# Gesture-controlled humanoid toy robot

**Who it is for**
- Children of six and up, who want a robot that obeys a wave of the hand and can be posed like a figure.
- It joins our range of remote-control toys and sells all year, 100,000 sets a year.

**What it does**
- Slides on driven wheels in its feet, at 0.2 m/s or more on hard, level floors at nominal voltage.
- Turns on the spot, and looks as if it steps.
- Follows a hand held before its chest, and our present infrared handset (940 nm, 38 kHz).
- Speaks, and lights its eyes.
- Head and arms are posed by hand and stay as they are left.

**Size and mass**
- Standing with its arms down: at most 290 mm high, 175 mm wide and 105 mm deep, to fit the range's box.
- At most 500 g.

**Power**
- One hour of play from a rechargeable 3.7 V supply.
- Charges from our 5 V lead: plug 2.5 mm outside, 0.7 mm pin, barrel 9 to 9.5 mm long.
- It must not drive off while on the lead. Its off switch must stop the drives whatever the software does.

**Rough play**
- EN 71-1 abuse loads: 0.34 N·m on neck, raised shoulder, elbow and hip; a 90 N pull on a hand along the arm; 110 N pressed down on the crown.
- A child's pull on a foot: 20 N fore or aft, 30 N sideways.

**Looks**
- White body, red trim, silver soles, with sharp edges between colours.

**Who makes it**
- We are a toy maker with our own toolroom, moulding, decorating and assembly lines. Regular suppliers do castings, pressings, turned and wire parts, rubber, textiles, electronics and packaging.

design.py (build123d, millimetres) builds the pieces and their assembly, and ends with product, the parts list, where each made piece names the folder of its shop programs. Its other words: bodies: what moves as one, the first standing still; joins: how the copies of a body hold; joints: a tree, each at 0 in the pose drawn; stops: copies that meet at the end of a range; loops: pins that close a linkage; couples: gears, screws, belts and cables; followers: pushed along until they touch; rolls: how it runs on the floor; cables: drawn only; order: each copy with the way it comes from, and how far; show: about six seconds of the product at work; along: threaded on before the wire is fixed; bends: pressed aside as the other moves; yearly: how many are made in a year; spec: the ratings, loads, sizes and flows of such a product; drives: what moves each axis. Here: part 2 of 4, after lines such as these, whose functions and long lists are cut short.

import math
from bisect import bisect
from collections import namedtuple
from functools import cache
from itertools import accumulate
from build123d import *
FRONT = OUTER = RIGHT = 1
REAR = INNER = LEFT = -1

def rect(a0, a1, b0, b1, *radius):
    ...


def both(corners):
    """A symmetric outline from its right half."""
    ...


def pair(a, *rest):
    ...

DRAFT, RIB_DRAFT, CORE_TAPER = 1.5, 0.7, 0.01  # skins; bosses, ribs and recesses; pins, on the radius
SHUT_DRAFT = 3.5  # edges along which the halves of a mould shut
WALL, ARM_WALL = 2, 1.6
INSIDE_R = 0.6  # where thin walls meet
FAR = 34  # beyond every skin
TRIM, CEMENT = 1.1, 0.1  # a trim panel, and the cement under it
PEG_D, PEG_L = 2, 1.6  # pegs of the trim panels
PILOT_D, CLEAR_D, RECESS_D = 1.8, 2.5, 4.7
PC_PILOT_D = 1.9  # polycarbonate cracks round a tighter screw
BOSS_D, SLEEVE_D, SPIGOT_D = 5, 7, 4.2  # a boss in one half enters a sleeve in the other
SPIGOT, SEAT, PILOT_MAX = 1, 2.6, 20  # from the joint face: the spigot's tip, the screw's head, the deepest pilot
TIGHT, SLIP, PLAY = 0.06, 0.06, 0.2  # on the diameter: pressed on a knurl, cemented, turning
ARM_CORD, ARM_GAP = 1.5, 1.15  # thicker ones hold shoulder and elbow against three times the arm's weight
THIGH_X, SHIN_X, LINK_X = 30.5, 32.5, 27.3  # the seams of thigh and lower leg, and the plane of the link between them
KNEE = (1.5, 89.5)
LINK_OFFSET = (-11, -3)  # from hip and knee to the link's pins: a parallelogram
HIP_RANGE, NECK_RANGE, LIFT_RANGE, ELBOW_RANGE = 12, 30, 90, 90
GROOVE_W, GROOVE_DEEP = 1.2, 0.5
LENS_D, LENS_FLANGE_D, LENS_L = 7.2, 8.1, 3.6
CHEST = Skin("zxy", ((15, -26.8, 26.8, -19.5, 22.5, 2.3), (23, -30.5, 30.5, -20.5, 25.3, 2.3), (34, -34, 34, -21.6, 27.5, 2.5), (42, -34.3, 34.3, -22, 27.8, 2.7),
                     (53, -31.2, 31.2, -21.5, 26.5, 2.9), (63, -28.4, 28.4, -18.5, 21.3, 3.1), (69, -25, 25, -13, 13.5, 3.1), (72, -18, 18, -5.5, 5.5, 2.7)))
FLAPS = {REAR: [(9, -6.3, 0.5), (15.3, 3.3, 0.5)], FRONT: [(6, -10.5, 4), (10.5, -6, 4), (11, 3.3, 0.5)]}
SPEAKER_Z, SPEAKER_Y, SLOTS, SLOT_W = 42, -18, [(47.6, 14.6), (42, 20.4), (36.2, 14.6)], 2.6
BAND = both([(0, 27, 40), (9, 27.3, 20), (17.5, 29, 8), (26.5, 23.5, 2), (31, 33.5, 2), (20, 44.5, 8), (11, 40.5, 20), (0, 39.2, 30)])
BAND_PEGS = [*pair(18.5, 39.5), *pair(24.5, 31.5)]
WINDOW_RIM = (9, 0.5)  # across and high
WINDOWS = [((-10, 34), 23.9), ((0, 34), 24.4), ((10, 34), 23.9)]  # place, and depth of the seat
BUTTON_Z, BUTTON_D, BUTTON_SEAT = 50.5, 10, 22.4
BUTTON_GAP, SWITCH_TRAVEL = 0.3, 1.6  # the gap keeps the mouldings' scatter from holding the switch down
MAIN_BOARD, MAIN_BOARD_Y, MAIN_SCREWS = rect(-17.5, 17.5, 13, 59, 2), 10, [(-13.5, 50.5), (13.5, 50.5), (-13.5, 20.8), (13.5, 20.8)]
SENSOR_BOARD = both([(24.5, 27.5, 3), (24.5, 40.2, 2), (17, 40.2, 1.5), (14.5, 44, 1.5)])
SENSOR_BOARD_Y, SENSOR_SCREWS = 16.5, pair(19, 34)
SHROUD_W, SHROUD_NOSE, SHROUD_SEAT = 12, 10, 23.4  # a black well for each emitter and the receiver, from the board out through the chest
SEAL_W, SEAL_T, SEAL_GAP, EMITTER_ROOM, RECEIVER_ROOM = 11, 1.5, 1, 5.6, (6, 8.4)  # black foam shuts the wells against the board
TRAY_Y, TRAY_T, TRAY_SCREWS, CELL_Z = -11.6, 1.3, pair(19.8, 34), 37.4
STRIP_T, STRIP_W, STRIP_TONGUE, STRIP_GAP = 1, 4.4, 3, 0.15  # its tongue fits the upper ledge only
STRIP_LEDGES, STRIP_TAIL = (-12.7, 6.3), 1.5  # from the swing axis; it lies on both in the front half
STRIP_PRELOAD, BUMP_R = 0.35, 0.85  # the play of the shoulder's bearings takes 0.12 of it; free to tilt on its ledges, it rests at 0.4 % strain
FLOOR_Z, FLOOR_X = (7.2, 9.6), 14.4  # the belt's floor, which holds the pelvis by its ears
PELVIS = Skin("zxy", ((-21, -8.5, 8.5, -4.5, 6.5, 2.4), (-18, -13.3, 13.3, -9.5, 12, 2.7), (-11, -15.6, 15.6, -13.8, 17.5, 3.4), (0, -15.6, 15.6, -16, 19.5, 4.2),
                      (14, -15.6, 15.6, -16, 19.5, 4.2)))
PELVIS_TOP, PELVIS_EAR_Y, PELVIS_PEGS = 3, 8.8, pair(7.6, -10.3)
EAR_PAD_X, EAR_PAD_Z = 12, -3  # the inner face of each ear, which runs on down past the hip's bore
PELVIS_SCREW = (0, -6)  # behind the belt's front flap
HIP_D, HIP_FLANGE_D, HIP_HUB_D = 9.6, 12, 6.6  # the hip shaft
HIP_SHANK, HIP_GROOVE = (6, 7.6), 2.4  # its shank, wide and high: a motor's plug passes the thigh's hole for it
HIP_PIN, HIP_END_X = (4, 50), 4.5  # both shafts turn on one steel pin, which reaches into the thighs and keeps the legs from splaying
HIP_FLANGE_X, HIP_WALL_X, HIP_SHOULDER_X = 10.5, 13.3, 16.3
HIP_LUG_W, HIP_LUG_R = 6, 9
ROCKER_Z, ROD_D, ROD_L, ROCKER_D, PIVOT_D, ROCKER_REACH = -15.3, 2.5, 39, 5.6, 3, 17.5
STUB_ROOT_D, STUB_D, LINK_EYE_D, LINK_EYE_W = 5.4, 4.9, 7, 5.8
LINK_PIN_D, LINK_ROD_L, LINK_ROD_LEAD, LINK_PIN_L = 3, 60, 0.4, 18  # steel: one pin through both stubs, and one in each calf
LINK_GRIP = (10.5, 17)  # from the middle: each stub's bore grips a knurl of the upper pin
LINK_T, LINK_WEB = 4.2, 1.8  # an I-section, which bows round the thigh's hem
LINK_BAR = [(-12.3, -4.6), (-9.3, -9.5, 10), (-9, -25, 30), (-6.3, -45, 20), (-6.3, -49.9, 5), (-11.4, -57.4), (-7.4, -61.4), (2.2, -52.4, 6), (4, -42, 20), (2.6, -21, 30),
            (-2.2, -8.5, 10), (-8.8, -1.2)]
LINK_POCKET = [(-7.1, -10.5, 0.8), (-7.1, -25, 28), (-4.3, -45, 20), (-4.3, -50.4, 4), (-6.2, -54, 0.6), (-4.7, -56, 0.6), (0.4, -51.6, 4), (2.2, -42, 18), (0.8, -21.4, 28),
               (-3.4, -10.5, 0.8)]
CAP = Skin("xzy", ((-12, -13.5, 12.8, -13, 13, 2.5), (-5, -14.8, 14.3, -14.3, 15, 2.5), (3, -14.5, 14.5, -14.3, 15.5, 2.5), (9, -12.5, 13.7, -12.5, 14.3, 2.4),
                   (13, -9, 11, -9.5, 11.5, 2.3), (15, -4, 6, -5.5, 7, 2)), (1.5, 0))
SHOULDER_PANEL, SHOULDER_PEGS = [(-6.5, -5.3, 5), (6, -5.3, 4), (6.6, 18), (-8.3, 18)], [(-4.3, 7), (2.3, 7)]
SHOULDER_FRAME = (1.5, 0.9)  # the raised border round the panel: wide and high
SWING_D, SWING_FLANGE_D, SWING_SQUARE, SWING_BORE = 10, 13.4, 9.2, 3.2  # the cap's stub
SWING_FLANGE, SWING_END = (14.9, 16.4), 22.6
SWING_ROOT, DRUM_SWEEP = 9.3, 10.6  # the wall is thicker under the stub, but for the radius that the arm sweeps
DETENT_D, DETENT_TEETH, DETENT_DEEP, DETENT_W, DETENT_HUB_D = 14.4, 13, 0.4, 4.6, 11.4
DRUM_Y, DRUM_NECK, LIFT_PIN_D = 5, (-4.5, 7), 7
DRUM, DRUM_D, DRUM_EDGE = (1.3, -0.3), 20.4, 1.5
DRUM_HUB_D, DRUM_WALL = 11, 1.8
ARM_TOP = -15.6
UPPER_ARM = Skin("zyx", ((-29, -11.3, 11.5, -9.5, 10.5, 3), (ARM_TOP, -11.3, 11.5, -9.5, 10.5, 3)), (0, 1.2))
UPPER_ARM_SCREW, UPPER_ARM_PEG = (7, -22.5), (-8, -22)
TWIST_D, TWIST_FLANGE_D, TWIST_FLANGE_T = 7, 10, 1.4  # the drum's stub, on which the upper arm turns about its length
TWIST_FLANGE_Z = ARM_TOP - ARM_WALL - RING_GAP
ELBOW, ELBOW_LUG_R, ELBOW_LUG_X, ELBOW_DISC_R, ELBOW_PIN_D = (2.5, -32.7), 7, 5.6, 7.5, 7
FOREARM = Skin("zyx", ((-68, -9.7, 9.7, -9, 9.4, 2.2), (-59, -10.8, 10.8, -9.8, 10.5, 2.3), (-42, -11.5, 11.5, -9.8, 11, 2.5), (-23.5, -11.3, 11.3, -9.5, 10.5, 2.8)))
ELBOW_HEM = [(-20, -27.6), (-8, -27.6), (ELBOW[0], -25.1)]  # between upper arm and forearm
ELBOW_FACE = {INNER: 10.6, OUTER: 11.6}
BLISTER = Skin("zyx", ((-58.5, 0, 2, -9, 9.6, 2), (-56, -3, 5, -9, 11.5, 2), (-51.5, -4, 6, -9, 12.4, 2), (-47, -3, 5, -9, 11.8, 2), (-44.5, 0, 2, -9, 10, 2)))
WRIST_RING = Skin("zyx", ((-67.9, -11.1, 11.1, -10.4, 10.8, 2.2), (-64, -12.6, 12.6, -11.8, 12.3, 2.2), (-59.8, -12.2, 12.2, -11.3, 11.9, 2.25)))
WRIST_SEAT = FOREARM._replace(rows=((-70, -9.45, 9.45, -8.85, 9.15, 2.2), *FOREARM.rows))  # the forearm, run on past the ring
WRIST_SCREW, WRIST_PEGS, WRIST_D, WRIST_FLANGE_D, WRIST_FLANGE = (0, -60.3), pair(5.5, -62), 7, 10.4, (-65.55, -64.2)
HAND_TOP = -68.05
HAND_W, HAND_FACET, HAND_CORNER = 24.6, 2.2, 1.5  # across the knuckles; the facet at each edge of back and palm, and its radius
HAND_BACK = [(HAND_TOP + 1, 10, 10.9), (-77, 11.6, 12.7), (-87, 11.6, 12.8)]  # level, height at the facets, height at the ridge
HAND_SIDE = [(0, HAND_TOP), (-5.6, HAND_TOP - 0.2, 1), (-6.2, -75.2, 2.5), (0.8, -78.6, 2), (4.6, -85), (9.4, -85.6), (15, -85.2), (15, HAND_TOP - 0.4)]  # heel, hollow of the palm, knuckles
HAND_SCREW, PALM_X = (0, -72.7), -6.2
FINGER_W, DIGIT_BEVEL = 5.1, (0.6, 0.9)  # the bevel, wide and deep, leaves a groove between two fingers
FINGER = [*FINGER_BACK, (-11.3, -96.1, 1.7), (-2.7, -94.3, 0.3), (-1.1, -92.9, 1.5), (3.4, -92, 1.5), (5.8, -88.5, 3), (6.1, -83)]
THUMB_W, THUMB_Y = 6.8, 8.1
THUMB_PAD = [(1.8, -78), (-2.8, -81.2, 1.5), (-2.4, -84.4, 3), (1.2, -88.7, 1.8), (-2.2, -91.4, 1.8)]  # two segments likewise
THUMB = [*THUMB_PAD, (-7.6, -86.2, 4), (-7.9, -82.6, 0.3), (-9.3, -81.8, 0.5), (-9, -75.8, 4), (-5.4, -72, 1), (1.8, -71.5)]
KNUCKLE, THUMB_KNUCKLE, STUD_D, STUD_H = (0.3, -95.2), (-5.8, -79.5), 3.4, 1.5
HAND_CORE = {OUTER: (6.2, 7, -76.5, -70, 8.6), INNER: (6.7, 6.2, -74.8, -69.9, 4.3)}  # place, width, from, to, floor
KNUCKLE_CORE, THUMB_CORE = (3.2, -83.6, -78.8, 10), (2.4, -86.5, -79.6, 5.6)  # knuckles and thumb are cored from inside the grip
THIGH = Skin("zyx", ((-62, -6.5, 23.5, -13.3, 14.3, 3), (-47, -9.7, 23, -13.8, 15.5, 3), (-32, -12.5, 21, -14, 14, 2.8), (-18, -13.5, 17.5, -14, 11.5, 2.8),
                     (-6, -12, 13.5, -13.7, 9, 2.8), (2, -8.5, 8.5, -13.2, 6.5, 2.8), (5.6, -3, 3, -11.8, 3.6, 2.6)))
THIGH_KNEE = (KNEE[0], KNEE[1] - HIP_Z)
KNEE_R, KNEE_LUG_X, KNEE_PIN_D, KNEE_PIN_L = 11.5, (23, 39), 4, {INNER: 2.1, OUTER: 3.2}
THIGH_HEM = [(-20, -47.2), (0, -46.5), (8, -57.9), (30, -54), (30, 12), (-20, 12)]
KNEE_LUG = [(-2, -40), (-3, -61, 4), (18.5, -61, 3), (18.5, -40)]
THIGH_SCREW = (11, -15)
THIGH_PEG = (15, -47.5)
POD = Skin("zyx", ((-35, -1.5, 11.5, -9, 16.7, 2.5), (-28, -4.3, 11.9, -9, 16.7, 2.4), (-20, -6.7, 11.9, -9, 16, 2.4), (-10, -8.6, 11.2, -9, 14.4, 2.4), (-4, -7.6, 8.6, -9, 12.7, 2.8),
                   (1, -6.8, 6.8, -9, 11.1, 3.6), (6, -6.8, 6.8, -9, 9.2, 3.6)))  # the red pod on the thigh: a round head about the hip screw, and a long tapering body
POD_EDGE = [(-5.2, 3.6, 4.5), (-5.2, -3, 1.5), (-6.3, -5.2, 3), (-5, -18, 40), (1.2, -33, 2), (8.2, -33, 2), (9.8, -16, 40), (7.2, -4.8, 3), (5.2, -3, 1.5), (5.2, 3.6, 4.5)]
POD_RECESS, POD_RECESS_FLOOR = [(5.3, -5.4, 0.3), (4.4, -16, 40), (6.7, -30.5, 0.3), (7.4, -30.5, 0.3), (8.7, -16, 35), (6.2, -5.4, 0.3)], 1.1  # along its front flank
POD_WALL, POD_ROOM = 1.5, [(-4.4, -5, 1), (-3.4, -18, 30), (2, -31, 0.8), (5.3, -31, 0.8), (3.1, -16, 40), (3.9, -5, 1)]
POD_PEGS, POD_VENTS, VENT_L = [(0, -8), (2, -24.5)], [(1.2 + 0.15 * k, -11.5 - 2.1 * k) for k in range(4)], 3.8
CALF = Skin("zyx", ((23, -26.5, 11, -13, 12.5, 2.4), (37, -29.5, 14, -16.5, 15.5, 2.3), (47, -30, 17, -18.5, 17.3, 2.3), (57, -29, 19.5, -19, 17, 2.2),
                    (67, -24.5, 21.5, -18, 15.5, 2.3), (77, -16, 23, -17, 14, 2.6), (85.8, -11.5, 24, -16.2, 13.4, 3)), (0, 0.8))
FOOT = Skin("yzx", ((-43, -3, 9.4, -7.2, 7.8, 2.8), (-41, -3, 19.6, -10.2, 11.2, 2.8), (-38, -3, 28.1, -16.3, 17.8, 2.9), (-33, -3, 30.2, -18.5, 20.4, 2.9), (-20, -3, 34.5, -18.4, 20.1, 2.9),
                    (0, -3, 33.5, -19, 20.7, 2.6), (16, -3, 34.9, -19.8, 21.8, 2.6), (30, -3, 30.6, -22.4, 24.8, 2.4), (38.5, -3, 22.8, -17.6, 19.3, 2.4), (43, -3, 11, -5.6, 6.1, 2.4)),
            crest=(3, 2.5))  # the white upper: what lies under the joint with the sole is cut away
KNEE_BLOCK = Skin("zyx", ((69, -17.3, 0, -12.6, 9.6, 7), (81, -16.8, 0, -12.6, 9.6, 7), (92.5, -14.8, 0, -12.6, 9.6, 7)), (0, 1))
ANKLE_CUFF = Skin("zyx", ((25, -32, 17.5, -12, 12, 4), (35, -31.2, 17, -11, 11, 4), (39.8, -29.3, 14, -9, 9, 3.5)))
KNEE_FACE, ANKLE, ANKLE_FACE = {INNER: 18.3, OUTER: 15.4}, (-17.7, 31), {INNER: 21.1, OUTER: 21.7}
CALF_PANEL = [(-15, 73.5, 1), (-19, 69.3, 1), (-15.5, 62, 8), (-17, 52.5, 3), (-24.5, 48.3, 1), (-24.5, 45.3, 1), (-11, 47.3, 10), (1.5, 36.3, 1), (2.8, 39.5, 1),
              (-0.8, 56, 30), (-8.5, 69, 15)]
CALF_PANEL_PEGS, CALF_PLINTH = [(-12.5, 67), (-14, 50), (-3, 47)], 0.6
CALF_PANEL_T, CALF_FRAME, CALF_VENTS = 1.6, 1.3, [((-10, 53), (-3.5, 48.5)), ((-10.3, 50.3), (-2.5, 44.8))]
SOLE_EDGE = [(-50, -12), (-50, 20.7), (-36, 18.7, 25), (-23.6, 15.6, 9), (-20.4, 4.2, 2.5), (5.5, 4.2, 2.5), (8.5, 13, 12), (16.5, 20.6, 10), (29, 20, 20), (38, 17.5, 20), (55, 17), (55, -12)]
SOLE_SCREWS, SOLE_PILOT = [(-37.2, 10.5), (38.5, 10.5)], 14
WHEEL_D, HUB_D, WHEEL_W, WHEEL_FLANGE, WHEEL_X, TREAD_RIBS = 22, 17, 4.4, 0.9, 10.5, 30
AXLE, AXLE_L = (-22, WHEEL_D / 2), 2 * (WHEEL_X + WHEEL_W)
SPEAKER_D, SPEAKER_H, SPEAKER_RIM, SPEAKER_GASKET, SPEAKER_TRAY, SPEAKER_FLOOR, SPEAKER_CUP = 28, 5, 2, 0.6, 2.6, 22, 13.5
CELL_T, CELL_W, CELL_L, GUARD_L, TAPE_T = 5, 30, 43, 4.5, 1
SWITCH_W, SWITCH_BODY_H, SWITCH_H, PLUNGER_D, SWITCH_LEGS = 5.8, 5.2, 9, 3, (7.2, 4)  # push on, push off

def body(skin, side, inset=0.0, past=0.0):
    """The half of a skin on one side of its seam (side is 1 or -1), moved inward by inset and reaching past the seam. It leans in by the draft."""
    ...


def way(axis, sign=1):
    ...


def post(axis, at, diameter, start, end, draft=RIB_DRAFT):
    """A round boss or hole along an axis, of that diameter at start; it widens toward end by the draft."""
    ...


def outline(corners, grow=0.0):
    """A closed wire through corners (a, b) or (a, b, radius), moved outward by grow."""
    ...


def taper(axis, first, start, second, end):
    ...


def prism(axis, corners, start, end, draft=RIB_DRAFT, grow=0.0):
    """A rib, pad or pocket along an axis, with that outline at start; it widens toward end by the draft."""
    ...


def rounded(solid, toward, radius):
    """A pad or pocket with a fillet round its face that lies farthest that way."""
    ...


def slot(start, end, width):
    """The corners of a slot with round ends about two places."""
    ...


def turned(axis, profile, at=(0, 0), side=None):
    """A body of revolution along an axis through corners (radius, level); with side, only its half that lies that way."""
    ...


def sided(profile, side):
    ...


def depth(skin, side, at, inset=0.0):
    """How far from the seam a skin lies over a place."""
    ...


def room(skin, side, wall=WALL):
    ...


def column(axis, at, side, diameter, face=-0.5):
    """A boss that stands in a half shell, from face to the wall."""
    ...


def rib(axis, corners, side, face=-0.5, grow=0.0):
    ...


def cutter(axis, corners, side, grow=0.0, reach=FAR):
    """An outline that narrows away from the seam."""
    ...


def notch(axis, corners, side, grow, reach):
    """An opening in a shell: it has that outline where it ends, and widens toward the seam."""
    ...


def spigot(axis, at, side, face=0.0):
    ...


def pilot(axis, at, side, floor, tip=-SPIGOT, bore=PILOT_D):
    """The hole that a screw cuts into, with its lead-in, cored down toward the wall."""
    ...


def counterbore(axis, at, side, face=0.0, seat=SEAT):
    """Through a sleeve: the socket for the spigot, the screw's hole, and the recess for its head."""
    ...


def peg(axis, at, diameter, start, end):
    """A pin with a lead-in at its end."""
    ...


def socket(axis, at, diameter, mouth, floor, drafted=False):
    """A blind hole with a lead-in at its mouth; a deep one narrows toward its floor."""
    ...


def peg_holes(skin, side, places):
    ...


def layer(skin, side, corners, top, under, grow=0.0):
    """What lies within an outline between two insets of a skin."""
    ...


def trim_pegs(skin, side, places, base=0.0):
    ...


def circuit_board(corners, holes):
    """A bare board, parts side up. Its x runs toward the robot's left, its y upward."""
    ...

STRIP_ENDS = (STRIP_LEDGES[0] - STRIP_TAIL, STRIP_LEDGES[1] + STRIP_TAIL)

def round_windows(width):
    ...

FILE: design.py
@cache
def make_chest_band():
    diameter, high = WINDOW_RIM
    with BuildPart() as rims:
        add([post("y", at, diameter, 30, 24, 2) for at, seat in WINDOWS])
        add(body(CHEST, FRONT, -CEMENT - TRIM - high), mode=Mode.INTERSECT)
        add(body(CHEST, FRONT, -CEMENT - TRIM / 2), mode=Mode.SUBTRACT)
    with BuildPart() as part:
        add(layer(CHEST, FRONT, BAND, -CEMENT - TRIM, -CEMENT))
        add(rims.part)
        add(trim_pegs(CHEST, FRONT, BAND_PEGS))
        add([post("y", at, LENS_D + 0.2, 24, FAR, 2) for at, seat in WINDOWS], mode=Mode.SUBTRACT)
    return part.part


SHROUD_Y = SENSOR_BOARD_Y + SEAL_GAP
SHROUD_CORES = [at for rise in (-3.8, 3.8) for at in pair(WINDOWS[2][0][0] / 2, WINDOWS[2][0][1] + rise)]  # between the wells


@cache
def make_sensor_shroud():
    """Carbon-black, so that only what comes back from outside reaches the receiver. It carries the three windows."""
    bore, well = (LENS_D + SLIP) / 2, LENS_FLANGE_D / 2 + 0.05
    with BuildPart() as part:
        add(prism("y", round_windows(SHROUD_NOSE), SHROUD_SEAT - 0.5, FAR, -RIB_DRAFT))
        add(body(CHEST, FRONT), mode=Mode.INTERSECT)
        add(prism("y", round_windows(SHROUD_W), SHROUD_Y, SHROUD_SEAT, -RIB_DRAFT))
        add([turned("y", [(0, SHROUD_Y - 0.1), (well + 0.4, SHROUD_Y - 0.1), (well + 0.08, SHROUD_Y + 0.3), (well, seat), (bore + 0.15, seat), (bore, seat + 0.3), (bore, FAR), (0, FAR)], at)
             for at, seat in WINDOWS], mode=Mode.SUBTRACT)
        add([post("y", at, 1.7, SHROUD_Y + 4.8, SHROUD_Y - 0.1) for at in SHROUD_CORES], mode=Mode.SUBTRACT)
    return part.part


@cache
def make_sensor_seal():
    """Self-adhesive foam, about the middle window; the board squeezes it against the shroud."""
    pitch = WINDOWS[2][0][0]
    with BuildPart() as part:
        with BuildSketch():
            SlotCenterToCenter(2 * pitch, SEAL_W)
            RectangleRounded(*RECEIVER_ROOM, 1, mode=Mode.SUBTRACT)
            with Locations(pair(pitch, 0)):
                Circle(EMITTER_ROOM / 2, mode=Mode.SUBTRACT)
        extrude(amount=SEAL_T)
    return part.part


BUTTON_STEM = BUTTON_SEAT - MAIN_BOARD_Y - SWITCH_H - BUTTON_GAP


@cache
def make_power_button():
    r = BUTTON_D / 2
    with BuildPart() as part:
        with BuildSketch(Plane.XZ):
            with BuildLine():
                Polyline((r - 0.6, 4.8), (r - 0.06, 4.2), (r, 0), (r + 1.2, 0), (r + 1.2, -1.1), (r - 1.3, -1.1), (r - 1.4, 3.4), (1.5, 3.4), (1.3, -BUTTON_STEM),
                         (0, -BUTTON_STEM), (0, 5.2))
                TangentArc((0, 5.2), (r - 0.6, 4.8), tangent=(1, 0))
            make_face()
        revolve(axis=Axis.Z)
    return part.part


@cache
def make_cell_tray():
    """Its ring clamps the speaker's rim; the cell lies between the ribs on its other side, and a wall parts it from the neck."""
    face, r = TRAY_Y + TRAY_T, SPEAKER_D / 2
    half_w, low, high = CELL_W / 2 + 0.6, CELL_Z - CELL_L / 2 - 0.3, CELL_Z + CELL_L / 2 + 0.3
    ear_x, ear_z = TRAY_SCREWS[0]
    rim = 2  # of the plate, beyond the cell's room
    with BuildPart() as part:
        add(prism("y", both([(half_w + rim, low - rim, 4), (half_w + rim, ear_z - 3.2, 0.3), (ear_x + 3.2, ear_z - 3.2, 3), (ear_x + 3.2, ear_z + 3.2, 3),
                             (half_w + rim, ear_z + 3.2, 0.3), (half_w + rim, high + rim, 1)]), TRAY_Y, face, 0))
        add(prism("y", rect(-half_w, half_w, high + 0.1, high + 1.3, 0.5), face + TAPE_T + CELL_T + 0.2, face - 0.5, 0.6))
        for end in (RIGHT, LEFT):
            for z0, z1 in ((low + 2, ear_z - 4), (ear_z + 4, high - 2)):
                add(prism("y", rect(end * (half_w + 0.1), end * (half_w + 1.2), z0, z1, 0.5), face + 5, face - 0.5, 1))
            add(prism("y", rect(end * 4, end * 13, low - 1.2, low - 0.1, 0.5), face + 5, face - 0.5, 1))
        add(turned("y", [(r - 1.6, TRAY_Y + 0.5), (r - 0.1, TRAY_Y + 0.5), (r - 0.25, SPEAKER_Y + 1.1), (r - 1.45, SPEAKER_Y + 1.1)], (0, SPEAKER_Z)))
        roots = [edge for level in (TRAY_Y, face) for flat in faces().filter_by(Plane.XZ).filter_by_position(Axis.Y, level - 0.01, level + 0.01)
                 for wire in (flat.inner_wires() or [flat.outer_wire()]) for edge in wire.edges()]
        fillet(roots, INSIDE_R)
        add(prism("y", rect(-r - 2, 4 - r, SPEAKER_Z - 2.8, SPEAKER_Z + 2.8), SPEAKER_Y, TRAY_Y, -2), mode=Mode.SUBTRACT)  # way for the speaker's leads
        add([post("y", at, CLEAR_D, TRAY_Y - 1, face + 1, 0) for at in TRAY_SCREWS], mode=Mode.SUBTRACT)
    return part.part


@cache
def make_detent_strip():
    """Along x from its bump, which points to +y."""
    bump, (foot, tip) = STRIP_GAP + DETENT_DEEP + STRIP_PRELOAD, STRIP_ENDS
    with BuildPart() as part:
        with BuildSketch():
            with Locations((foot, 0)):
                Rectangle(tip - foot, STRIP_T, align=(Align.MIN, Align.MAX))
            chamfer(vertices(), 0.25)
            with Locations((0, bump - BUMP_R)):
                Circle(BUMP_R)
        extrude(amount=STRIP_W / 2, both=True)
        with Locations([(STRIP_LEDGES[1] - 0.4, 0, side * (STRIP_TONGUE / 2 + 1)) for side in (INNER, OUTER)]):
            Box(4, 4, 2, align=(Align.MIN, Align.CENTER, Align.CENTER), mode=Mode.SUBTRACT)
    return part.part


@cache
def make_main_board():
    return circuit_board(MAIN_BOARD, MAIN_SCREWS)


@cache
def make_sensor_board():
    return circuit_board(SENSOR_BOARD, SENSOR_SCREWS)


# ================================================================ pelvis
HIP_STOP_Y = HIP_LUG_R * math.sin(math.radians(HIP_RANGE)) + HIP_LUG_W / 2 * math.cos(math.radians(HIP_RANGE))
ROCKER_RANGE = math.degrees(math.atan(-ROCKER_Z * math.tan(math.radians(HIP_RANGE)) / ROCKER_REACH))


def hip_bore(end, grow=0.0):
    r, flange = HIP_D / 2 + 0.12 + grow, HIP_FLANGE_D / 2 + 0.25 + grow
    return turned("x", sided([(0, HIP_FLANGE_X - 0.5), (flange, HIP_FLANGE_X - 0.5), (flange, HIP_WALL_X + 0.1 + grow), (r, HIP_WALL_X + 0.2 + grow), (r, 19), (0, 19)], end))


def rod_slot(end, side, grow=0.0):
    return notch("y", rect(end * 9, end * 19, ROCKER_Z - ROD_D / 2 - 0.4, ROCKER_Z + ROD_D / 2 + 0.4), side, grow, 4.7)


def pelvis_cuts(side, grow=0.0):
    """What the belt and its flap cover, and the grooves for the belt's floor: two ears are left."""
    return [prism("y", rect(-20, 20, PELVIS_TOP, 20), side * PELVIS_EAR_Y, side * FAR, SHUT_DRAFT, grow - 0.2),
            prism("y", both([*FLAPS[side], (FLAPS[side][-1][0], 20)]), side * (PELVIS_EAR_Y + 0.5), side * FAR, SHUT_DRAFT, grow - 0.05),
            prism("y", rect(-20, 20, FLOOR_Z[1] + 2.2, 20), -side, side * FAR, SHUT_DRAFT, grow),
            *(prism("y", rect(end * FLOOR_X, end * 20, *FLOOR_Z), -side, side * FAR, grow=0.05 + grow) for end in (RIGHT, LEFT))]


def pelvis_half(side):
    shelf = ROCKER_D / 2 + 0.15
    with BuildPart() as hollow:
        add(room(PELVIS, side))
        features = [rib("y", rect(-4, 4, ROCKER_Z + shelf, ROCKER_Z + shelf + 1.6), side), rib("y", rect(-4, 4, -22, ROCKER_Z - shelf), side)]  # the rocker's pivots
        half, z = (SLEEVE_D if side == FRONT else BOSS_D) / 2, PELVIS_SCREW[1]
        features += [rib("y", both([(half, ROCKER_Z + shelf + 1), (half, z + half, 2)]), side), rib("y", rect(-1.5, 1.5, z, 1.2), side)]  # the screw's boss, and the hip pin's cradle
        for end in (RIGHT, LEFT):
            features += [rib("y", rect(end * PELVIS_PEGS[0][0], end * 17, -HIP_LUG_R - 0.5, -HIP_LUG_R + 1.7), side, HIP_STOP_Y),
                         rib("y", rect(end * EAR_PAD_X, end * 17, EAR_PAD_Z, 16), side)]
            if side == REAR:  # the boss of the links' pin
                features.append(rib("y", rect(end * 11.6, end * 17, -HIP_LUG_R, LINK_OFFSET[1] + 3.2), side, 7.6))
        for feature in features + [column("y", at, side, 4.2) for at in PELVIS_PEGS]:
            add(feature, mode=Mode.SUBTRACT)
    with BuildPart() as part:
        add(body(PELVIS, side))
        add(hollow.part, mode=Mode.SUBTRACT)
        for cut in pelvis_cuts(side):
            add(cut, mode=Mode.SUBTRACT)
        for end in (RIGHT, LEFT):
            add([hip_bore(end), rod_slot(end, side)], mode=Mode.SUBTRACT)
        add([post("z", (0, 0), PIVOT_D + 0.25, -23, ROCKER_Z + shelf + 2.8, 0), post("x", (0, 0), HIP_PIN[0] - TIGHT, -3, 3, 0)], mode=Mode.SUBTRACT)
    return part.part


@cache
def make_pelvis_front():
    with BuildPart() as part:
        add(pelvis_half(FRONT))
        add([socket("y", at, PEG_D + 2 * SLIP, 0, PELVIS_EAR_Y - 0.8, drafted=True) for at in PELVIS_PEGS], mode=Mode.SUBTRACT)
        add(counterbore("y", PELVIS_SCREW, FRONT), mode=Mode.SUBTRACT)
    return part.part


STUB_END = LINK_X - LINK_EYE_W / 2 - 0.15


def stub_bore(end):
    """It grips the links' pin in the pelvis wall, and widens toward its mouth."""
    r = (LINK_PIN_D - TIGHT / 2) / 2
    return turned("x", sided([(0, LINK_GRIP[0]), (r, LINK_GRIP[0]), (r, LINK_GRIP[1]), (r + 0.07, STUB_END - 0.3), (r + 0.3, STUB_END), (r + 0.6, FAR + 14), (0, FAR + 14)], end), LINK_OFFSET)


@cache
def make_pelvis_rear():
    (y, z), r = LINK_OFFSET, STUB_ROOT_D / 2
    with BuildPart() as part:
        add(pelvis_half(REAR))
        for end in (RIGHT, LEFT):  # the stubs, each on a pad, that hold the links' pin and keep the links in their plane
            add(taper("y", rect(end * 14, end * 15.75, z - r - 0.5, z + r + 0.5), -5.3, rect(end * 13.8, end * 15.9, z - r - 0.3, z + r + 0.3), y))
            add(turned("x", sided([(0, 12.8), (r, 13), (r, 16), (STUB_D / 2, STUB_END - 0.05), (0, STUB_END)], end), LINK_OFFSET))
            add(stub_bore(end), mode=Mode.SUBTRACT)
        add([spigot("y", PELVIS_SCREW, REAR), *(peg("y", at, PEG_D, -0.5, 3) for at in PELVIS_PEGS)])
        add(pilot("y", PELVIS_SCREW, REAR, PELVIS_EAR_Y - 0.8), mode=Mode.SUBTRACT)
    return part.part


def shank(grow=0.0):
    wide, high = (size / 2 + grow for size in HIP_SHANK)
    return rect(-wide, wide, -high, high, 0.8 + grow)


@cache
def make_hip_shaft():
    """Along x as in the right hip. Its shank keys the thigh, its lug meets the stops, and the motor's wires lie in its front groove."""
    tip, floor = THIGH_X + HIP_SOCKET, HIP_PIN[1] / 2 + 0.3
    with BuildPart() as part:
        add(post("x", (0, 0), HIP_FLANGE_D, HIP_FLANGE_X, HIP_WALL_X, 0))
        add(post("x", (0, 0), HIP_HUB_D, HIP_FLANGE_X, HIP_END_X, -RIB_DRAFT))
        add(prism("x", rect(-HIP_LUG_W / 2, HIP_LUG_W / 2, -HIP_LUG_R, -4), HIP_FLANGE_X, HIP_WALL_X, 0))
        add(post("x", (0, 0), HIP_D, HIP_WALL_X, HIP_SHOULDER_X, 0))
        add(prism("x", shank(), HIP_SHOULDER_X, tip, -0.6))
        chamfer(part.faces().sort_by(Axis.X)[-1].edges(), 0.5)
        add([prism("x", rect(end * (HIP_HUB_D / 2 + 0.1), end * 7, -HIP_GROOVE / 2, HIP_GROOVE / 2), HIP_FLANGE_X - 0.1, HIP_SHOULDER_X + 0.1) for end in (FRONT, REAR)], mode=Mode.SUBTRACT)
        add([pilot("x", (0, 0), INNER, -floor - 1.1, -tip),
             socket("x", (0, 0), HIP_PIN[0] + 0.08 + 2 * CORE_TAPER * (floor - HIP_END_X), HIP_END_X, floor, drafted=True)], mode=Mode.SUBTRACT)
    return part.part


@cache
def make_rocker():
    r, pin = ROCKER_D / 2, PIVOT_D / 2
    with BuildPart() as part:
        add(turned("x", [(0, -5), (r - 0.4, -5), (r - 0.08, -4.6), (r, 0), (r - 0.08, 4.6), (r - 0.4, 5), (0, 5)]))
        add(turned("z", [(0, -r - 2.3), (pin - 0.3, -r - 2.2), (pin, -r - 1.9), (pin, r + 1.9), (pin - 0.3, r + 2.2), (0, r + 2.3)]))
        add(socket("x", (0, 0), ROD_D - TIGHT, -5, 6), mode=Mode.SUBTRACT)
    return part.part


def wire_pin(diameter, length, lead=0.2):
    with BuildPart() as part:
        Cylinder(diameter / 2, length, align=(Align.CENTER, Align.CENTER, Align.MIN))
        chamfer(part.edges().filter_by(GeomType.CIRCLE), lead)
    return part.part


@cache
def make_rocker_rod():
    return wire_pin(ROD_D, ROD_L)


@cache
def make_upper_link_pin():
    """Knurled in both stubs of the pelvis, and smooth where the links turn."""
    return wire_pin(LINK_PIN_D, LINK_ROD_L, LINK_ROD_LEAD)


# ================================================================ shoulder and arm: the right one; the left is its mirror image
LIFT_FACE, LIFT_SEAT = DRUM_Y + 0.02, 3
LIFT_CHEEK = {REAR: LIFT_FACE, FRONT: DRUM_Y + ARM_GAP}


def pivot(axis, at, diameter, reach):
    """A pin from cheek to cheek, or its eye: of that diameter in the middle, drafted, with a lead-in."""
    r, flare = diameter / 2, reach * math.tan(math.radians(RIB_DRAFT))
    return turned(axis, [(0, reach + 1.6), (r + flare + 0.02, reach + 1.6), (r - flare, 0.3 - reach), (r - flare - 0.3, -reach), (0, -reach)], at)


def cap_slot(side, grow=0.0):
    """The drum's neck runs in it, and stops at its ends."""
    low, high = DRUM_NECK[0] - 0.03, DRUM_NECK[1] + 0.03
    return cutter("y", [(low, -9), (low, -20), (20, -20), (20, high), (8, high), (8, -9)], side, grow, DRUM_Y + 0.3 + grow)


def cap_half(side):
    r, flange, corner = SWING_D / 2, SWING_FLANGE_D / 2, SWING_SQUARE / 2
    first, last = SWING_FLANGE
    with BuildPart() as root:
        add(rib("y", rect(-14, -SWING_ROOT, -16, 16), side))
        add(post("y", (0, 0), 2 * DRUM_SWEEP, -side, side * (DRUM_Y + 0.4), -RIB_DRAFT), mode=Mode.SUBTRACT)
    with BuildPart() as hollow:
        add(room(CAP, side, ARM_WALL))
        add(root.part, mode=Mode.SUBTRACT)
        add(column("y", (0, 0), side, 9.6, LIFT_CHEEK[side]), mode=Mode.SUBTRACT)
    with BuildPart() as square:  # keys the detent wheel
        add(prism("x", [(0, -corner), (side * corner, 0), (0, corner)], -last + 0.5, -SWING_END - 1, 0))
        add(prism("y", rect(-SWING_END, -10, -8, 8), -side * 0.1, side * 6, -3), mode=Mode.INTERSECT)
    with BuildPart() as border:
        add(layer(CAP, side, SHOULDER_PANEL, -SHOULDER_FRAME[1], ARM_WALL / 2, SHOULDER_FRAME[0]))
        add(prism("y", SHOULDER_PANEL, -side * 0.6, side * FAR, 0.6, 0.03), mode=Mode.SUBTRACT)
    with BuildPart() as part:
        add(body(CAP, side))
        add(border.part)
        add(turned("x", [(0, -11), (r, -11), (r, -first), (flange, -first - 0.1), (flange, -last + 0.2), (0, -last - 0.1)], side=way("y", side)))
        add(square.part)
        add(hollow.part, mode=Mode.SUBTRACT)
        add([post("x", (0, 0), SWING_BORE, -SWING_END - 1, -9, 0), cap_slot(side), *peg_holes(CAP, side, SHOULDER_PEGS)], mode=Mode.SUBTRACT)
    return part.part

@cache
def make_right_cap_front():
    with BuildPart() as part:
        add(cap_half(FRONT))
        add(pivot("y", (0, 0), LIFT_PIN_D - PLAY, LIFT_FACE))
        add(spigot("y", (0, 0), FRONT, -LIFT_FACE))
        add(pilot("y", (0, 0), FRONT, depth(CAP, FRONT, (0, 0)) - 1.6, -LIFT_FACE - SPIGOT, PC_PILOT_D), mode=Mode.SUBTRACT)
    return part.part


@cache
def make_right_cap_rear():
    with BuildPart() as part:
        add(cap_half(REAR))
        add(counterbore("y", (0, 0), REAR, LIFT_FACE, LIFT_SEAT), mode=Mode.SUBTRACT)
    return part.part


def shoulder_insert(side):
    with BuildPart() as part:
        add(layer(CAP, side, SHOULDER_PANEL, -CEMENT - TRIM, -CEMENT))
        add(trim_pegs(CAP, side, SHOULDER_PEGS))
        if side == REAR:
            add(post("y", (0, 0), RECESS_D + 0.2, -10, -FAR), mode=Mode.SUBTRACT)
    return part.part


@cache
def make_right_shoulder_insert_front():
    return shoulder_insert(FRONT)


@cache
def make_right_shoulder_insert_rear():
    return shoulder_insert(REAR)


@cache
def make_detent_wheel():
    corner, reach = SWING_SQUARE / 2 - 0.04, 2
    with BuildPart() as part:
        with BuildSketch():
            Circle(DETENT_D / 2)
            with PolarLocations(DETENT_D / 2 - DETENT_DEEP + reach, DETENT_TEETH):
                Circle(reach, mode=Mode.SUBTRACT)
        extrude(amount=DETENT_W)
        add(peg("z", (0, 0), DETENT_HUB_D, DETENT_W, DETENT_W + 2))
        add(prism("z", [(corner, 0), (0, corner), (-corner, 0), (0, -corner)], DETENT_W + 2.1, -0.1, 0.6), mode=Mode.SUBTRACT)
    return part.part


@cache
def make_shoulder_drum():
    """It turns on the cap's pin, and the upper arm turns on its flanged stub. Cored from both faces."""
    r, stub, flange, eye = DRUM_D / 2, (TWIST_D - PLAY) / 2, TWIST_FLANGE_D / 2, LIFT_PIN_D / 2
    low, (x0, x1), foot = TWIST_FLANGE_Z - TWIST_FLANGE_T, DRUM_NECK, ARM_TOP + 0.02
    neck_pocket = [(x0 + DRUM_WALL, -11), (x1 - DRUM_WALL, -11), (x1 - DRUM_WALL, foot + DRUM_WALL), (1.2, foot + DRUM_WALL), (1.2, TWIST_FLANGE_Z + 0.3),
                   (-1.2, TWIST_FLANGE_Z + 0.3), (-1.2, foot + DRUM_WALL), (x0 + DRUM_WALL, foot + DRUM_WALL)]
    with BuildPart() as pockets:
        for side in (FRONT, REAR):
            add(post("y", DRUM, DRUM_D - 2 * DRUM_WALL, side * DRUM_WALL / 2, side * (DRUM_Y + 1)))
            add(post("y", (0, 0), DRUM_HUB_D, side * (DRUM_Y + 2), 0), mode=Mode.SUBTRACT)
            add(prism("y", neck_pocket, side * DRUM_WALL / 2, side * (DRUM_Y + 1)))
    with BuildPart() as part:
        with BuildSketch(Plane.YZ.shift_origin((0, 0, DRUM[1])).offset(DRUM[0])):
            Polygon((-DRUM_Y, 0), (DRUM_Y, 0), (DRUM_Y, r - 0.15), (0, r), (-DRUM_Y, r - 0.15), align=None)
            fillet(vertices().group_by(Axis.Y)[1], DRUM_EDGE)
        revolve(axis=Axis((DRUM[0], 0, DRUM[1]), (0, 1, 0)))
        add([prism("y", rect(x0, x1, foot, -5), 0, side * DRUM_Y, -1) for side in (FRONT, REAR)])
        add(turned("z", [(0, foot + 1), (stub, foot + 1), (stub, TWIST_FLANGE_Z), (flange, TWIST_FLANGE_Z - 0.08), (flange, low + 0.2), (0, low)]))
        add(pockets.part, mode=Mode.SUBTRACT)
        half = [(eye + 0.05, DRUM_Y - 0.3), (eye + 0.35, DRUM_Y + 0.05), (0, DRUM_Y + 0.05)]
        add(turned("y", [*sided(half[::-1], -1), (eye, 0), *half]), mode=Mode.SUBTRACT)
    return part.part


def twist_bore(grow=0.0):
    return post("z", (0, 0), TWIST_D + 2 * grow, ARM_TOP + 0.5, TWIST_FLANGE_Z, 0)


def upper_arm_outside(side, inset=0.0):
    (y, z), r, past = ELBOW, ELBOW_LUG_R, 0.3 * (inset > 0)
    with BuildPart() as part:
        add(body(UPPER_ARM, side, inset, past))
        add(prism("x", [*ELBOW_HEM, (7, -27), (20, -27), (20, -40), (-20, -40)], -side * 0.6, side * FAR, grow=inset + 0.02), mode=Mode.SUBTRACT)
        add(post("x", ELBOW, 2 * (ELBOW_DISC_R + 0.3 + inset), -side, side * FAR), mode=Mode.SUBTRACT)  # room for the forearm's discs
        add(prism("x", [(y - r, -21), (y - r, z - r, r - 0.3), (y + r, z - r, r - 0.3), (y + r, -21)], -side * past, side * (ELBOW_LUG_X - inset), -1, -inset))
    return part.part


def upper_arm_half(side):
    with BuildPart() as hollow:
        add(upper_arm_outside(side, ARM_WALL))
        y, z = UPPER_ARM_SCREW
        add([column("x", UPPER_ARM_SCREW, side, SLEEVE_D if side == INNER else BOSS_D), column("x", UPPER_ARM_PEG, side, 4.2)], mode=Mode.SUBTRACT)
        add(rib("x", rect(y, y + 6, z - 4, z + 1.5), side), mode=Mode.SUBTRACT)  # tie to the wall
    with BuildPart() as part:
        add(upper_arm_outside(side))
        add(hollow.part, mode=Mode.SUBTRACT)
        add([twist_bore(), pivot("x", ELBOW, ELBOW_PIN_D, 8)], mode=Mode.SUBTRACT)
        if side == INNER:
            add([counterbore("x", UPPER_ARM_SCREW, side), socket("x", UPPER_ARM_PEG, PEG_D + 2 * SLIP, 0, ARM_WALL - depth(UPPER_ARM, side, UPPER_ARM_PEG), drafted=True)], mode=Mode.SUBTRACT)
        else:
            add([spigot("x", UPPER_ARM_SCREW, side), peg("x", UPPER_ARM_PEG, PEG_D, 0.5, -3)])
            add(pilot("x", UPPER_ARM_SCREW, side, depth(UPPER_ARM, side, UPPER_ARM_SCREW) - ARM_WALL), mode=Mode.SUBTRACT)
    return part.part


@cache
def make_right_upper_arm_inner():
    return upper_arm_half(INNER)


@cache
def make_right_upper_arm_outer():
    return upper_arm_half(OUTER)


ELBOW_CHEEK, ELBOW_SEAT = ELBOW_LUG_X + 0.02, 2.4
ELBOW_BOSS = {INNER: (SLEEVE_D + 0.6, ELBOW_CHEEK), OUTER: (9.6, ELBOW_LUG_X + ARM_GAP)}  # diameter, face
ELBOW_STOP_Z = ELBOW[1] - (UPPER_ARM.rows[0][2] - ELBOW[0]) - 0.03  # the upper arm's front lands here


def forearm_outside(side, inset=0.0):
    r, face, past = ELBOW_DISC_R - inset, ELBOW_FACE[side] - inset, 0.3 * (inset > 0)
    with BuildPart() as part:
        add(body(FOREARM, side, inset, past))
        add(prism("x", [*ELBOW_HEM, (ELBOW[0], ELBOW_STOP_Z), (20, ELBOW_STOP_Z), (20, -18), (-20, -18)], -side * 0.6, side * FAR, grow=inset), mode=Mode.SUBTRACT)
        add(turned("x", sided([(0, -past), (r, -past), (r - 0.15, face - 0.7), (r - 0.9, face), (0, face)], side), ELBOW))
    return part.part


def elbow_notch(side, grow=0.0):
    y, z = ELBOW
    return notch("x", [(y - ELBOW_LUG_R - 0.3, -20), (y - ELBOW_LUG_R - 0.3, z - 8.3, 6), (20, z - 8.3), (20, -20)], side, grow, ELBOW_LUG_X + 0.15)


def ring_groove(at, side, face, inner, outer, deep):
    return turned("x", sided([(inner - 0.3, face + 0.5), (inner + 0.3, face - deep), (outer - 0.3, face - deep), (outer + 0.3, face + 0.5)], side), at)


def forearm_half(side):
    with BuildPart() as hollow:
        add(forearm_outside(side, ARM_WALL))
        add([column("x", WRIST_SCREW, side, SLEEVE_D if side == INNER else BOSS_D), column("x", ELBOW, side, *ELBOW_BOSS[side])], mode=Mode.SUBTRACT)
    with BuildPart() as part:
        add(forearm_outside(side))
        if side == OUTER:
            add(body(BLISTER, side))
        add(hollow.part, mode=Mode.SUBTRACT)
        add([elbow_notch(side), post("z", (0, 0), WRIST_D, -70, -65, 0), *peg_holes(FOREARM, side, WRIST_PEGS)], mode=Mode.SUBTRACT)
        if side == INNER:
            add([counterbore("x", WRIST_SCREW, side), counterbore("x", ELBOW, side, ELBOW_CHEEK, ELBOW_SEAT)], mode=Mode.SUBTRACT)
        else:
            add(pivot("x", ELBOW, ELBOW_PIN_D - PLAY, ELBOW_CHEEK))
            add([spigot("x", WRIST_SCREW, side), spigot("x", ELBOW, side, -ELBOW_CHEEK)])
            add([pilot("x", WRIST_SCREW, side, depth(FOREARM, side, WRIST_SCREW) - ARM_WALL, bore=PC_PILOT_D),
                 pilot("x", ELBOW, side, ELBOW_FACE[side] - ARM_WALL, -ELBOW_CHEEK - SPIGOT, PC_PILOT_D),
                 ring_groove(ELBOW, side, ELBOW_FACE[side], 2.6, 4, 0.5)], mode=Mode.SUBTRACT)
    return part.part


@cache
def make_right_forearm_inner():
    return forearm_half(INNER)


@cache
def make_right_forearm_outer():
    return forearm_half(OUTER)


def wrist_ring_half(side):
    with BuildPart() as part:
        add(body(WRIST_RING, side))
        add(body(WRIST_SEAT, side, -CEMENT), mode=Mode.SUBTRACT)
        add(trim_pegs(FOREARM, side, WRIST_PEGS))
        if side == INNER:
            add(post("x", WRIST_SCREW, RECESS_D + 0.2, -5, -FAR), mode=Mode.SUBTRACT)
    return part.part


@cache
def make_wrist_ring_inner():
    return wrist_ring_half(INNER)


@cache
def make_wrist_ring_outer():
    return wrist_ring_half(OUTER)


def digits(profile, width, count=1, middle=0.0):
    """Square digits of a profile in (x, z), side by side, with bevelled edges. The two flanks close in toward -x by the draft."""
    (bevel, deep), first = DIGIT_BEVEL, middle - count * width / 2
    stations = [(first + k * width + step, grow) for k in range(count) for step, grow in ((0, -deep), (bevel, 0), (width - bevel, 0))] + [(first + count * width, -deep)]
    turns = [-DRAFT] * 2 + [0] * (len(stations) - 4) + [DRAFT] * 2
    return Solid.make_loft([Pos(0, y, 0) * Rot(0, 0, turn) * (Plane.XZ * outline(profile, grow)) for (y, grow), turn in zip(stations, turns)], ruled=True)


def stud(at, end, flank):
    """The round head at a knuckle."""
    r, top = STUD_D / 2, flank + STUD_H
    return turned("y", sided([(0, flank - 1), (r, flank - 1), (r - 0.1, top - 0.8), (r - 0.5, top - 0.25), (0.6, top), (0, top)], end), at)


def hand_block():
    """Its back has a ridge, and back and palm have a facet at each edge."""
    half, sections = HAND_W / 2, []
    for z, edge, ridge in HAND_BACK:
        flank = [(PALM_X - 0.5, half - HAND_FACET - 1), (PALM_X + HAND_FACET, half - 0.3), (0, half), (edge - HAND_FACET, half - 0.4), (edge, half - HAND_FACET - 0.6)]
        corners = [*((x, y, HAND_CORNER) for x, y in flank), (ridge, 0, 6), *((x, -y, HAND_CORNER) for x, y in flank[::-1])]
        sections.append(Plane.XY.offset(z) * outline(corners))
    return Solid.make_loft(sections, ruled=True)


def hand_half(side):
    r, flange = (WRIST_D - PLAY) / 2, WRIST_FLANGE_D / 2
    low, high = WRIST_FLANGE
    with BuildPart() as part:
        add(hand_block())
        add(prism("y", HAND_SIDE, -FAR, FAR, 0), mode=Mode.INTERSECT)
        split(bisect_by=Plane.YZ, keep=Keep.TOP if side == OUTER else Keep.BOTTOM)
        add(turned("z", [(0, HAND_TOP - 1), (r, HAND_TOP - 1), (r, low), (flange, low + 0.1), (flange, high - 0.2), (0, high + 0.1)], side=way("x", side)))
    return part.part


def hand_corings(side, grow=0.0):
    """Pockets that open toward the other half: one on each side of the screw, and those in the knuckles or in the thumb."""
    digit = [((k - 1.5) * FINGER_W, *KNUCKLE_CORE) for k in range(4)] if side == OUTER else [(THUMB_Y, *THUMB_CORE)]
    return [rounded(prism("x", rect(y - width / 2, y + width / 2, low, high, 1), side * (floor + grow), side * (floor - 11), 1.5, grow), way("x", side), INSIDE_R)
            for y, width, low, high, floor in [*pair(*HAND_CORE[side]), *digit]]


@cache
def make_hand():
    """The back of either hand with its four curled fingers."""
    with BuildPart() as part:
        add(hand_half(OUTER))
        add(digits(FINGER, FINGER_W, 4))
        add([stud(KNUCKLE, end, 2 * FINGER_W) for end in (FRONT, REAR)])
        add(hand_corings(OUTER), mode=Mode.SUBTRACT)
        add(spigot("x", HAND_SCREW, OUTER))
        add(pilot("x", HAND_SCREW, OUTER, HAND_BACK[0][2] - ARM_WALL + 0.4), mode=Mode.SUBTRACT)
    return part.part


@cache
def make_right_thumb():
    """The thumb, on the palm that closes the hand."""
    with BuildPart() as thumb:
        add(digits(THUMB, THUMB_W, 1, THUMB_Y))
        add(prism("y", rect(0, 5, THUMB_PAD[1][1], HAND_TOP), -FAR, FAR, 0), mode=Mode.SUBTRACT)
    with BuildPart() as part:
        add(hand_half(INNER))
        add(thumb.part)
        add(stud(THUMB_KNUCKLE, FRONT, THUMB_Y + THUMB_W / 2 - 0.6))
        add([*hand_corings(INNER), counterbore("x", HAND_SCREW, INNER)], mode=Mode.SUBTRACT)
    return part.part


# ================================================================ leg: the right one; the left is its mirror image
LUG_FACE = {INNER: THIGH_X - KNEE_LUG_X[0], OUTER: KNEE_LUG_X[1] - THIGH_X}
HIP_SOCKET, HIP_SEAT, HIP_COLLAR = 3, 4.6, 7  # from the thigh's seam: the shank's tip, its screw's head, and the end of its collar in the inner half


def thigh_outside(side, inset=0.0):
    past = 0.3 * (inset > 0)
    with BuildPart() as part:
        add(body(THIGH, side, inset, past))
        add(cutter("x", THIGH_HEM, side, -inset), mode=Mode.INTERSECT)
        add(post("x", THIGH_KNEE, 2 * (KNEE_R + 0.4 + inset), -side, side * FAR), mode=Mode.SUBTRACT)  # room for the calf's discs
        add(prism("x", KNEE_LUG, -side * past, side * (LUG_FACE[side] - inset), -1, -inset))
    return part.part


def thigh_notches(side, grow=0.0):
    """Ways for the wires at the knee, and for the link at both ends."""
    notches = [notch("x", rect(8, 12, -63, -57.5), side, grow, 2)]
    if side == INNER:
        notches += [notch("x", rect(-16, -6.8, -9.2, 8), side, grow, 14),
                    notch("x", [(-7, -41.5), (-7, -62), (-0.5, -62), (-0.5, -58.3), (5.2, -53), (5.2, -41.5)], side, grow, THIGH_X - LINK_X + LINK_T / 2 + 0.3)]
    return notches


def thigh_half(side):
    with BuildPart() as hollow:
        add(thigh_outside(side, WALL))
        y, z = THIGH_SCREW
        add([column("x", THIGH_PEG, side, 4.2), column("x", THIGH_SCREW, side, SLEEVE_D if side == INNER else BOSS_D)], mode=Mode.SUBTRACT)
        add(rib("x", rect(y, y + 10, z - 2, z + 2), side), mode=Mode.SUBTRACT)  # tie to the wall
        if side == OUTER:
            add(rib("x", rect(-4.6, 4.6, -5.3, 8, 2), side), mode=Mode.SUBTRACT)
        else:
            add(rib("x", rect(-4.6, 7, -5.3, 8, 2), side, HIP_COLLAR), mode=Mode.SUBTRACT)
    with BuildPart() as part:
        add(thigh_outside(side))
        if side == INNER:
            add(prism("x", rect(-4.7, 4.7, -5.1, 4.9, 2.2), HIP_SHOULDER_X - THIGH_X, -2))  # seat of the hip shaft
        add(hollow.part, mode=Mode.SUBTRACT)
        add(thigh_notches(side), mode=Mode.SUBTRACT)
        add(post("x", THIGH_KNEE, KNEE_PIN_D + 0.25, -10, 10, 0), mode=Mode.SUBTRACT)
    return part.part


@cache
def make_right_thigh_inner():
    mouth, rod_way = HIP_SHOULDER_X - THIGH_X, lambda width: slot((0, ROCKER_Z - 1.2), (0, ROCKER_Z + 0.8), width)
    with BuildPart() as part:
        add(thigh_half(INNER))
        for corners in (shank(0.02), rect(0, HIP_SHANK[0] / 2 + HIP_GROOVE, -HIP_GROOVE / 2, HIP_GROOVE / 2)):  # shank and wires
            for toward in (0.5, -16):
                add(prism("x", corners, mouth + 1.7, toward), mode=Mode.SUBTRACT)
        add(taper("x", shank(), mouth + 0.45, shank(0.45), mouth - 0.05), mode=Mode.SUBTRACT)
        add([prism("x", rod_way(ROD_D + 0.6), -10, -16), taper("x", rod_way(ROD_D + 0.5), -13, rod_way(ROD_D + 3.5), -14.7)], mode=Mode.SUBTRACT)  # the rocker's rod, and its lead-in
        add([socket("x", THIGH_PEG, PEG_D + 2 * SLIP, 0, WALL - depth(THIGH, INNER, THIGH_PEG), drafted=True), counterbore("x", THIGH_SCREW, INNER)], mode=Mode.SUBTRACT)
    return part.part


@cache
def make_right_thigh_outer():
    with BuildPart() as part:
        add(thigh_half(OUTER))
        add([peg("x", THIGH_PEG, PEG_D, 0.5, -3), spigot("x", THIGH_SCREW, OUTER)])
        add(pilot("x", THIGH_SCREW, OUTER, depth(THIGH, OUTER, THIGH_SCREW) - WALL), mode=Mode.SUBTRACT)
        add([prism("x", shank(-0.15), HIP_SOCKET, -0.2, 1.5), taper("x", shank(-0.15), 0.5, shank(0.3), -0.05)], mode=Mode.SUBTRACT)
        add(turned("x", [(0, 1), (CLEAR_D / 2, 1), (CLEAR_D / 2, HIP_SEAT), (RECESS_D / 2, HIP_SEAT), (RECESS_D / 2 + 0.2, 14), (0, 14)]), mode=Mode.SUBTRACT)
        add(peg_holes(THIGH, OUTER, POD_PEGS), mode=Mode.SUBTRACT)
    return part.part


def pod_room(grow=0.0):
    with BuildPart() as part:
        add(body(POD, OUTER, POD_WALL - grow))
        add(cutter("x", POD_ROOM, OUTER, grow + 0.12), mode=Mode.INTERSECT)
    return part.part


@cache
def make_right_thigh_insert():
    """A hollow pod, with a recess along its front flank and four chevron vents on its crest."""
    half = VENT_L / 2
    with BuildPart() as vents:
        add([prism("x", [(y - half, z + 1), (y, z + 0.4), (y + half, z + 1), (y + half, z), (y, z - 0.6), (y - half, z)], 8, 20, 0) for y, z in POD_VENTS])
        add(body(POD, OUTER, GROOVE_DEEP), mode=Mode.SUBTRACT)
    with BuildPart() as recess:
        add(prism("x", POD_RECESS, 8, 20))
        add(body(THIGH, OUTER, -POD_RECESS_FLOOR), mode=Mode.SUBTRACT)
    with BuildPart() as part:
        add(body(POD, OUTER))
        add(cutter("x", POD_EDGE, OUTER, 0.1), mode=Mode.INTERSECT)
        add(body(THIGH, OUTER, -CEMENT), mode=Mode.SUBTRACT)
        add(pod_room(), mode=Mode.SUBTRACT)
        add([peg("x", at, PEG_D, depth(POD, OUTER, at) - 0.9, depth(THIGH, OUTER, at) - PEG_L) for at in POD_PEGS])
        add([post("x", (0, 0), RECESS_D + 0.1, 4, 14), vents.part, recess.part], mode=Mode.SUBTRACT)
    return part.part


@cache
def make_leg_link():
    """In the thigh's frame, about its own middle plane; it bows forward to stay inside the thigh."""
    top, low = LINK_OFFSET, (LINK_OFFSET[0] + THIGH_KNEE[0], LINK_OFFSET[1] + THIGH_KNEE[1])
    with BuildPart() as part:
        for side in (INNER, OUTER):
            add(prism("x", LINK_BAR, 0, side * LINK_T / 2, -1))
            add(prism("x", LINK_POCKET, side * LINK_WEB / 2, side * LINK_T, 2), mode=Mode.SUBTRACT)
        r, w = LINK_EYE_D / 2, LINK_EYE_W / 2
        add([turned("x", [(0, -w), (r - 0.3, -w), (r - 0.05, -w + 0.3), (r, 0), (r - 0.05, w - 0.3), (r - 0.3, w), (0, w)], at) for at in (top, low)])
        pin = LINK_PIN_D / 2 + 0.06
        add([turned("x", [(0, -w - 0.1), (pin + 0.7, -w - 0.1), (pin, -w + 0.6), (pin, w - 0.6), (pin + 0.7, w + 0.1), (0, w + 0.1)], at) for at in (top, low)], mode=Mode.SUBTRACT)
    return part.part


CHEEK = {INNER: SHIN_X - KNEE_LUG_X[0] + 0.2, OUTER: KNEE_LUG_X[1] - SHIN_X + 0.2}
LINK_PIN = (KNEE[0] + LINK_OFFSET[0], KNEE[1] + LINK_OFFSET[1])
LINK_FACES = (LINK_X - SHIN_X - LINK_EYE_W / 2 - 0.15, LINK_X - SHIN_X + LINK_EYE_W / 2 + 0.15)
LINK_PIN_END = 7.4  # in the outer half, where the pin stands while the link is laid on it
HANGER_T = 1.8


def disc(at, side, root, tip, shoulder, face, inset):
    """The barrel of a knee or ankle: of radius root out to the shoulder, then a cone to its face."""
    past = 0.3 * (inset > 0)
    return turned("x", sided([(0, -past), (root - inset, -past), (root - inset - 0.25, shoulder - inset / 2), (tip - inset, face - inset - 0.9),
                              (tip - inset - 1.1, face - inset), (0, face - inset)], side), at)


def calf_outside(side, inset=0.0):
    past = 0.3 * (inset > 0)
    with BuildPart() as part:
        add(body(CALF, side, inset, past))
        add(body(FOOT, side, inset, past))
        if not inset:
            add(body(ANKLE_CUFF, side))
        add(disc(ANKLE, side, 12.2, 9.9, 13, ANKLE_FACE[side], inset))
        add(body(KNEE_BLOCK, side, inset, past))
        add(disc(KNEE, side, KNEE_R, 9.9, KNEE_FACE[side] - 5, KNEE_FACE[side], inset))
    return part.part


@cache
def under_joint(side, grow=0.0):
    """All that lies below the joint of calf and sole, which rises away from the seam."""
    return prism("x", SOLE_EDGE, -side, side * FAR, SHUT_DRAFT, grow)


def calf_notches(side, grow=0.0):
    """Ways for the thigh's lower end and the link."""
    notches = [notch("x", [(-6.2, 103), (-4.2, 95), (7, 95), (7, 82.5), (20, 82.5), (20, 103)], side, grow, CHEEK[side] + 0.1)]
    if side == INNER:
        notches.append(notch("x", [(-12.3, 89), (-12.3, 103), (-3, 103), (-5, 89)], side, grow, SHIN_X - LINK_X + LINK_T / 2 + 0.4))
    return notches


def tyre_room(side, grow=0.0):
    r, face = WHEEL_D / 2 + 0.6 + grow, WHEEL_X + WHEEL_W + 0.55 + grow
    return turned("x", sided([(0, WHEEL_X), (r + 0.1, WHEEL_X), (r, face - 0.45), (r - 0.45, face), (0, face)], side), AXLE)


def sole_hangers():
    """Two plates on the seam, each under a shelf, that the sole's screws clamp."""
    (heel, z), (toe, _) = SOLE_SCREWS
    shelves = [rect(-46, heel + 4, 17, 22.2), rect(toe - 4.5, 50, 16, 20.3)]
    plates = [[(heel - 1.2, 21.7), (heel - 4.3, z - 3.9, 3.3), (heel + 3.8, z - 3.9, 3.3), (heel + 3.8, 21.7)],
              [(toe - 4.3, 19.8), (toe - 3.8, z - 3.9, 3.3), (toe + 4.9, z - 3.9, 3.3), (toe - 0.5, 19.8)]]
    return shelves, plates


def calf_frame():
    """The raised seat of the calf's panel."""
    with BuildPart() as recess:
        add(prism("x", CALF_PANEL, 5, FAR, grow=-0.1))
        add(body(CALF, OUTER, -CALF_PLINTH), mode=Mode.SUBTRACT)
    with BuildPart() as part:
        add(layer(CALF, OUTER, CALF_PANEL, 0.2 - CALF_PLINTH - CALF_PANEL_T, WALL / 2, CALF_FRAME))
        add(recess.part, mode=Mode.SUBTRACT)
    return part.part
